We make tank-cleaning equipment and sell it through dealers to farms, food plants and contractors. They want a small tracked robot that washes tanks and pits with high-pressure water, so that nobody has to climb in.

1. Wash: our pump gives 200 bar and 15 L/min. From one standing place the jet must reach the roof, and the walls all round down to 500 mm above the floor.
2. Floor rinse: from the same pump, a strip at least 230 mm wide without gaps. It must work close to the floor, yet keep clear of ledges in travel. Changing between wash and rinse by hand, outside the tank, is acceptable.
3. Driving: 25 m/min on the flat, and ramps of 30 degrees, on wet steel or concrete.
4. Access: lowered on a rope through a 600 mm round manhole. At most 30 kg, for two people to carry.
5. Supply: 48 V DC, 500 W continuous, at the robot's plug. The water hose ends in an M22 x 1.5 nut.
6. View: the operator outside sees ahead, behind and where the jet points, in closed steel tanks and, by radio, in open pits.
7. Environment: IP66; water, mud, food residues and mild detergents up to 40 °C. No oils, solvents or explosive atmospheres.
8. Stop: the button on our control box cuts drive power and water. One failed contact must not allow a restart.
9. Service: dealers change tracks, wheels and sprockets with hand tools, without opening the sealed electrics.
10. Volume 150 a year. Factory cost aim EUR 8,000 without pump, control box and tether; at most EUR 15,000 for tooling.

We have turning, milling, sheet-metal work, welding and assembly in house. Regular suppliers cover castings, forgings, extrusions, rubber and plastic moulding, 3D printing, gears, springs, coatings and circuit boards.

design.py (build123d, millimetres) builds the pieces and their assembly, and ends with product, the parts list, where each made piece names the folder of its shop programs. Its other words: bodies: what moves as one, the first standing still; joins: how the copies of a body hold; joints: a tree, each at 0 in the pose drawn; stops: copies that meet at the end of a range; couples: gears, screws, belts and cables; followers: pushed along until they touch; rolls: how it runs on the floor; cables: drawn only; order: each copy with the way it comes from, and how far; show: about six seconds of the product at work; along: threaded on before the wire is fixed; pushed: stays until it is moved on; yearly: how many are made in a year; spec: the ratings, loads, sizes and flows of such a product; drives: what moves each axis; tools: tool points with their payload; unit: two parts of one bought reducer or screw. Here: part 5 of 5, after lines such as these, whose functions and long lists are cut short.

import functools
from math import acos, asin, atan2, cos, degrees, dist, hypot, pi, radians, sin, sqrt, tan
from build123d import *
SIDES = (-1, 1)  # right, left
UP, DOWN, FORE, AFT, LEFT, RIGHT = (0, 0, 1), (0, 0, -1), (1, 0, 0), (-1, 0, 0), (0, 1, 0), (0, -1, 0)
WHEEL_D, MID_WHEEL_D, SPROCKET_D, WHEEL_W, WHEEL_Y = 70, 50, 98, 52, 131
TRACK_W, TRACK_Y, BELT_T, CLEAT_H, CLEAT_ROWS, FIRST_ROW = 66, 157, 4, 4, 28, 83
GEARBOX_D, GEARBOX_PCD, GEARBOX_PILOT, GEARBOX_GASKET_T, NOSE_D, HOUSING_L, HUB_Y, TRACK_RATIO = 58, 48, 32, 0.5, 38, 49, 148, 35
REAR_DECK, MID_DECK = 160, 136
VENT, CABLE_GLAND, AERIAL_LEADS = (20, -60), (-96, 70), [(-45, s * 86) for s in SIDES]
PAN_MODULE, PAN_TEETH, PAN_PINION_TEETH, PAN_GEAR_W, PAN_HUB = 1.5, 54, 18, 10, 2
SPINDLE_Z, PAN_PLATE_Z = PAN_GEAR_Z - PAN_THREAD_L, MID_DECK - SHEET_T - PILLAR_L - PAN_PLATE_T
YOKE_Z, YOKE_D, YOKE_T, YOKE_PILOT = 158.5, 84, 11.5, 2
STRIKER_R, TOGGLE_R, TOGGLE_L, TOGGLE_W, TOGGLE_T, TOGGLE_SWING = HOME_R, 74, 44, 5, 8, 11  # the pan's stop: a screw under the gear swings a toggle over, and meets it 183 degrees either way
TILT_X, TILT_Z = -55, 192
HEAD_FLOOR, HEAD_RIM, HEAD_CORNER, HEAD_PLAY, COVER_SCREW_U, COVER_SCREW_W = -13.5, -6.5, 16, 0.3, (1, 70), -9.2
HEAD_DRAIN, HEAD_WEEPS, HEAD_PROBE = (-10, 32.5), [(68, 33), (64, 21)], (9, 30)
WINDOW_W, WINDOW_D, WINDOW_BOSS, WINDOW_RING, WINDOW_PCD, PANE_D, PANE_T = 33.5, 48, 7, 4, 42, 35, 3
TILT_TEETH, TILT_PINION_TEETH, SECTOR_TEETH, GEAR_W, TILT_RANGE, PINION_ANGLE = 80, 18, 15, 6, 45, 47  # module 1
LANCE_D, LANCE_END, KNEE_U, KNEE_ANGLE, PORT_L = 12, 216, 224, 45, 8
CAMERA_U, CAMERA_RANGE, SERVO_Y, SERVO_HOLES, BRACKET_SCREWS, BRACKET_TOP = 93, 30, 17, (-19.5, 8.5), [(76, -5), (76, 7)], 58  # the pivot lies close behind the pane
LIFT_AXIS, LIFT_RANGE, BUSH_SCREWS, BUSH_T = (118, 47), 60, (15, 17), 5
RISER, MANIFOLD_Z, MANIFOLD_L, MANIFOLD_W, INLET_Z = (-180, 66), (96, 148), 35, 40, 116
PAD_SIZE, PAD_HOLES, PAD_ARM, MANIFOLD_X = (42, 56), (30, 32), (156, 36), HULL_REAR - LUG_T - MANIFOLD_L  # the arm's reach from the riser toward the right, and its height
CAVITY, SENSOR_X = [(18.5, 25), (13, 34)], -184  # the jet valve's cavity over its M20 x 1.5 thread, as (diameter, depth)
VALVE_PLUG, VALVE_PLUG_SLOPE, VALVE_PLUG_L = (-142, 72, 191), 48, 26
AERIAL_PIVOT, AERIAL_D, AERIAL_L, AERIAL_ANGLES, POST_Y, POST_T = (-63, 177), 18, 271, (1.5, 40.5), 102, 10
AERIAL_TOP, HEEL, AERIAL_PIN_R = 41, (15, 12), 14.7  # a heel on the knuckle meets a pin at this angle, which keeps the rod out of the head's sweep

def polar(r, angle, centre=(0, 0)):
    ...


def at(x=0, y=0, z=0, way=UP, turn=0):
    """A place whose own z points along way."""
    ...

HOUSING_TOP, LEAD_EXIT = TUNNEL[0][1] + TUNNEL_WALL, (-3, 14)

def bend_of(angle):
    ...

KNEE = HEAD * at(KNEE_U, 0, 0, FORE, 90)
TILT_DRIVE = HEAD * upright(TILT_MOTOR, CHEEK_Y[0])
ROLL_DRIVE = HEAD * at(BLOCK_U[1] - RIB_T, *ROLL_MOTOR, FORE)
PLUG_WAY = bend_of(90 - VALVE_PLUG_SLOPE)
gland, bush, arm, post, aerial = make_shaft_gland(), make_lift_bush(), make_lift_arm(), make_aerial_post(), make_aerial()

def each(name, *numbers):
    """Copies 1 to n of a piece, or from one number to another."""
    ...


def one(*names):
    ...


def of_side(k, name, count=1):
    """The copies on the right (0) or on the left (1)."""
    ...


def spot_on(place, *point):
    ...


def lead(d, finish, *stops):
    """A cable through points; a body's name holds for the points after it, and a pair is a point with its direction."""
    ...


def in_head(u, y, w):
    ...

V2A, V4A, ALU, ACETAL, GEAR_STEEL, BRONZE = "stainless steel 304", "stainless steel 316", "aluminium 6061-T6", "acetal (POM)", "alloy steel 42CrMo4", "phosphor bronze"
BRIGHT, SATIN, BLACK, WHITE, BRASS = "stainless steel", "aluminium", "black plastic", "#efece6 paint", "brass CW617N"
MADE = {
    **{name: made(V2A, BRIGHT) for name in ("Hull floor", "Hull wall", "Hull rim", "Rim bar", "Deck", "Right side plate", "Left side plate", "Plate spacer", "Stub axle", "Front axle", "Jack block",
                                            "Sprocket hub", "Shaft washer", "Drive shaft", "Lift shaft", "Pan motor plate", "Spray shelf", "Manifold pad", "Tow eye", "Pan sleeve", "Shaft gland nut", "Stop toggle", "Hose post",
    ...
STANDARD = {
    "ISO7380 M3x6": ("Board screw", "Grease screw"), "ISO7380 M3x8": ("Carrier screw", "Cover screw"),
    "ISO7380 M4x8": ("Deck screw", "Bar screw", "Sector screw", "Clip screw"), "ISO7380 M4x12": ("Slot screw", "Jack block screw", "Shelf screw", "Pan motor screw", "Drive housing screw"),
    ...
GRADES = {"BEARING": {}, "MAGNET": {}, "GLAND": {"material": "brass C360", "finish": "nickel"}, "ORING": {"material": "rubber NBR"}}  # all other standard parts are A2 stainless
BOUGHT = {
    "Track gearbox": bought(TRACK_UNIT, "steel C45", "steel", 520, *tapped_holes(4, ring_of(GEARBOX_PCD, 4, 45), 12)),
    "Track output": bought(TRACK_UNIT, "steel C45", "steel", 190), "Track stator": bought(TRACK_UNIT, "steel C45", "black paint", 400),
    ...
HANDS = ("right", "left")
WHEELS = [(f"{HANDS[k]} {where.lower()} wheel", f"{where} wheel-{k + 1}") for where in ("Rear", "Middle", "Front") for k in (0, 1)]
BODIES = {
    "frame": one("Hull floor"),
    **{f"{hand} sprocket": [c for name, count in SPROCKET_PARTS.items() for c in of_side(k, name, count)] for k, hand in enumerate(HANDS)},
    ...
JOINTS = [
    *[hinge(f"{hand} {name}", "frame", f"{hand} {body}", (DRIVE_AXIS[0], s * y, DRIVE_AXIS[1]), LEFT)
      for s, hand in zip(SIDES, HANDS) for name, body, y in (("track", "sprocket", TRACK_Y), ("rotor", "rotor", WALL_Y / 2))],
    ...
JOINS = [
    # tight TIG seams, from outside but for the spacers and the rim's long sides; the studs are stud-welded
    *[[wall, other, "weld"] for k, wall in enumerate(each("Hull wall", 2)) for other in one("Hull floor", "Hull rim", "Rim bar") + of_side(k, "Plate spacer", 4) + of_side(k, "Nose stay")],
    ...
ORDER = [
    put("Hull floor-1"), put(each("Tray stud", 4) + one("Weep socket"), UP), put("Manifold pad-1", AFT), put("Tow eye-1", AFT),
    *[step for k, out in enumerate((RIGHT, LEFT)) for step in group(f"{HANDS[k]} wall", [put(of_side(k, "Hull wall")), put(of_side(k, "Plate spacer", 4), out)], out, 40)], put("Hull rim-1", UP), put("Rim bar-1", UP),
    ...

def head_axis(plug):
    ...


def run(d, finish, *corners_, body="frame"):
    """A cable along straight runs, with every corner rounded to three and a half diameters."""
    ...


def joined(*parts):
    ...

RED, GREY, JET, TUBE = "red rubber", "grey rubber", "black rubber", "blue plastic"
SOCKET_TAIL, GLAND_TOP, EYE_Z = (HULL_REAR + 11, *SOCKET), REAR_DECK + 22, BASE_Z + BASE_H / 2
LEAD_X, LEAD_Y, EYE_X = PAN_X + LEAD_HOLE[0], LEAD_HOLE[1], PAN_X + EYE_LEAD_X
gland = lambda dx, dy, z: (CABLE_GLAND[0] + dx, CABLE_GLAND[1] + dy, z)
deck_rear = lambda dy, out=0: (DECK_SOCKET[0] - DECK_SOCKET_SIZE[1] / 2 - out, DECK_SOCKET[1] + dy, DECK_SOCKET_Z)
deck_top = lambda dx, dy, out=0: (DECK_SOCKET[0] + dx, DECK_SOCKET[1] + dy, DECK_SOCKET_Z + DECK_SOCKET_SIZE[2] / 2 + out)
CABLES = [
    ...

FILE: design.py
    *[joined(lead(2, JET, f"{hand} aerial", ((AERIAL_PIVOT[0], s * (POST_Y - 19), AERIAL_PIVOT[1]), (0, -s, 0))), lead(2, JET, ((-60, s * 78, 169), (0.4, s * 0.2, -1)), ((-49, s * 84, 152), (0.4, s * 0.3, -1))),
             run(2, JET, (x, y, MID_DECK + 4), (x, y, 120), *way, deck_top(-8, 8 * s, 17), deck_top(-8, 8 * s)))
      for s, hand, (x, y), way in zip(SIDES, HANDS, AERIAL_LEADS, ([(-49, -40, 120), (-49, 44, 120)], []))],
    # riser: pressure sensor and jet valve
    joined(lead(3, "white rubber", ((SENSOR_X, RISER[1] - MANIFOLD_W / 2 - 30, INLET_Z), RIGHT), ((SENSOR_X, 7, 127), UP), (-183, 22, 150), (-178, 34, 180), (-160, 48, 197), (-135, 58, 198), (-108, 66, 196)),
           run(3, "white rubber", gland(0, -1.6, GLAND_TOP), gland(0, -1.6, 146), (-78, 68, 126), deck_rear(3, 24), deck_rear(3))),
    lead(2.5, JET, ((*polar(24, 150, RISER), MANIFOLD_Z[0] - 23), (*polar(1, 150), 0)), ((-211, 84, 86), UP), (-210, 85, 132), (-199, 84, 156), (-168, 81, 166), (VALVE_PLUG, PLUG_WAY)),
    joined(lead(2.5, JET, (spot_on(at(*VALVE_PLUG, PLUG_WAY), 0, 0, VALVE_PLUG_L), PLUG_WAY), ((-106, 75, 211), (1, 0.1, -0.8))),
           run(2.5, JET, gland(0, 1.6, GLAND_TOP), gland(0, 1.6, 146), (-78, 74, 126), deck_rear(9, 24), deck_rear(9))),
    # to the head: a loose turn round the pan swivel, up the spindle, and a loose turn round the tilt shaft
    lead(4, GREY, (deck_rear(-4), AFT), ((-40, 54, 86), (-0.2, -0.8, -0.7)), (-34, 36, 75), (-8, 26, 71), (20, 19, 70), (28, -6, 68), (14, -26, 66), "turret", (-4, -27, 67), (-10, -17, 74),
         ((LEAD_X, LEAD_Y, SPINDLE_Z + 2), UP), ((LEAD_X, LEAD_Y, YOKE_Z), UP), (-15, LEAD_Y, 170), (-26, -13, 177), (-42, -13, 178), ((TILT_X, -13, 177.5), AFT),
         "head", (in_head(-14.5, -13, 0), UP), (in_head(0, -13, 14.5), FORE), (in_head(22, *LEAD_EXIT), FORE), (in_head(28, *LEAD_EXIT), FORE), (in_head(40, 9, 16), LEFT), (in_head(35, 25, 18), (-0.5, 1, 0)),
         (in_head(24, 38, 20), (-0.6, 0.4, 0.6)), (in_head(16, 42, 34), (-0.4, 0, 0.9)), (in_head(5, 37, 43), (-1, -0.6, 0)), (head_axis("bus"), DOWN)),
    lead(2, JET, "head", (spot_on(TILT_DRIVE, 18, 0, -73), FORE), (in_head(60, 38, 46), UP), (in_head(48, 24, 55), AFT), (in_head(26, 8, 51.5), AFT), (head_axis("motor 2"), DOWN)),
    lead(2, JET, "head", (spot_on(ROLL_DRIVE, 0, 12, -31), UP), (in_head(54, -21, 36), UP), (in_head(49, -17, 50), (-0.6, 0, 1)), (in_head(28, -11, 52), AFT), (head_axis("motor 1"), DOWN)),
    lead(1.5, GREY, "head", (in_head(HEAD_PROBE[0] + 5, HEAD_PROBE[1] - 2, HEAD_FLOOR + 2), FORE), (in_head(25, 25, -3), UP), (in_head(20, 34, 15), (-0.6, 0.6, 0.6)), (in_head(9, 38.5, 33), UP),
         (in_head(11, 29, 42), RIGHT), (head_axis("leak"), DOWN)),
    # servo and camera hang in the cover, so their leads have slack for lifting it
    lead(1.5, GREY, "head", (in_head(CAMERA_U - 6, 29, 22), AFT), in_head(68, 24, 26), in_head(62, 4, 30), in_head(64, -20, 32), in_head(74, -36, 44), in_head(64, -33, 55), (in_head(32, -26, 52.5), AFT),
         (in_head(10, -23, 45), (-1, 0, -0.4)), (head_axis("spare"), DOWN)),
    lead(1.5, GREY, "camera", (in_head(CAMERA_U - 8, 0, WINDOW_W), AFT), "head", in_head(72, -8, 34), in_head(70, -24, 38), in_head(74, -29, 50), in_head(58, -25, 56), (in_head(30, -20, 52.5), AFT),
         (in_head(0, -20, 44), (-1, 0, -0.3)), (head_axis("camera"), DOWN)),
]

JET_AXIS, WATER_BAR, RECOIL = KNEE * at(way=bend_of(KNEE_ANGLE)), 200, 50  # N from 15 l/min

product = {
    "name": "Tracked water-jet tank cleaning robot",
    "yearly": 150,

    "pieces": {**{name: {"folder": name.lower().replace(" ", "_"), **piece} for name, piece in MADE.items()},
               **{name: {"bought": size, **GRADES.get(size.split()[0], {"material": V2A, "finish": BRIGHT})} for size, names in STANDARD.items() for name in names}, **BOUGHT},
    "bodies": BODIES,
    "joins": JOINS,
    "joints": JOINTS,
    "stops": [*[{"joint": "stop toggle", "at": s * TOGGLE_SWING, "between": ["Stop toggle-1", copy]} for s, copy in zip(SIDES, each("Toggle stop", 2))],
              *[{"joint": f"{hand} aerial", "at": AERIAL_TOP - angle, "between": of_side(k, "Aerial") + of_side(k, "Aerial pin")} for k, (hand, angle) in enumerate(zip(HANDS, AERIAL_ANGLES))]],
    "followers": [{"joint": "stop toggle", "between": one("Stop toggle", "Pan striker"), "pushed": True}],
    "couples": [
        *[{"follows": f"{hand} rotor", "drive": f"{hand} track", "ratio": TRACK_RATIO, "between": of_side(k, "Track rotor") + of_side(k, "Track output"), "unit": True} for k, hand in enumerate(HANDS)],
        *[{"follows": body, "drive": f"{HANDS[k % 2]} track", "between": [copy, f"Sprocket-{k % 2 + 1}"], "belt": f"Track-{k % 2 + 1}"} for k, (body, copy) in enumerate(WHEELS)],
        {"follows": "pan pinion", "drive": "pan", "ratio": -PAN_TEETH / PAN_PINION_TEETH, "between": one("Pan pinion", "Pan gear")},
        {"follows": "tilt pinion", "drive": "tilt", "ratio": TILT_TEETH / TILT_PINION_TEETH, "between": one("Tilt pinion", "Tilt sector")},
        {"follows": "roll pinion", "drive": "nozzle", "ratio": -1, "between": one("Roll pinion", "Lance spindle")},
    ],
    "drives": [  # pan and lift have no brake of their own: their worms lock themselves
        *[{"joint": f"{hand} track", "by": of_side(k, "Track stator") + of_side(k, "Track rotor"), "rated": 9, "peak": 18, "speed": 560, "brake": True} for k, hand in enumerate(HANDS)],
        {"joint": "pan", "by": one("Pan motor", "Pan output"), "rated": 10, "peak": 15, "speed": 30, "brake": True},
        # the jet stops with the power, and the friction of a 231:1 gearhead holds the head's own 0.9 N m
        {"joint": "tilt", "by": one("Tilt motor", "Tilt output"), "rated": 10, "peak": 12, "speed": 20},
        {"joint": "nozzle", "by": one("Roll motor", "Roll output"), "rated": 0.6, "peak": 1, "speed": 180},
        {"joint": "camera", "by": one("Camera servo", "Servo spline"), "rated": 0.1, "peak": 0.2, "speed": 300},
        {"joint": "lift", "by": one("Lift motor", "Lift output"), "rated": 5, "peak": 8, "speed": 30, "brake": True},
    ],
    "tools": [{"on": "Jet nozzle-1", "at": spot_on(JET_AXIS, 0, 0, 42), "payload_kg": 0}, {"on": "Knee-1", "at": spot_on(KNEE, 0, 0, 0), "payload_kg": 3.6}],
    "rolls": {"along": list(FORE), "wheels": []},  # it runs on its two tracks, and no wheel touches the floor
    "cables": CABLES,
    "order": ORDER,
    "show": [
        {"move": {"lift": -LIFT_RANGE, "camera": -20}, "seconds": 0.8},
        {"move": {"roll": round(pi * (SPROCKET_D + BELT_T)), "right track": 360, "left track": 360, "nozzle": 360}, "seconds": 1.6, "steady": True},
        {"move": {"lift": 0, "tilt": TILT_RANGE, "camera": CAMERA_RANGE}, "seconds": 0.8},
        {"move": {"pan": 180, "nozzle": 720}, "seconds": 1.1},
        {"move": {"pan": -90, "nozzle": 1080}, "seconds": 1.4},
        {"move": {"pan": 0}, "seconds": 0.6},
        {"move": {"tilt": 0, "camera": 0}, "seconds": 0.6},
    ],
    "spec": {
        "grams": 24700, "size": [None, 380, None], "volts": 48, "watts": 500, "ip": 66, "mates": [["Inlet-1", "M22x1.5"]],
        "flows": [{"of": "water", "bar": WATER_BAR, "in": [MANIFOLD_X - 16, RISER[1], INLET_Z], "out": spot_on(JET_AXIS, 0, 0, 39), "open": {"valve": 0}, "shut": {"valve": 90}, "bore": 1.3}],
        "loads": [{"on": "Jet nozzle-1", "newtons": RECOIL, "way": spot_on(Rot(*JET_AXIS.orientation), 0, 0, -1), "at": spot_on(JET_AXIS, 0, 0, 42)},
                  *[{"in": copy, "bar": WATER_BAR} for copy in one("Manifold", "Feed pipe", "Head pipe", "Lance", "Spray bar")]],
    },
}
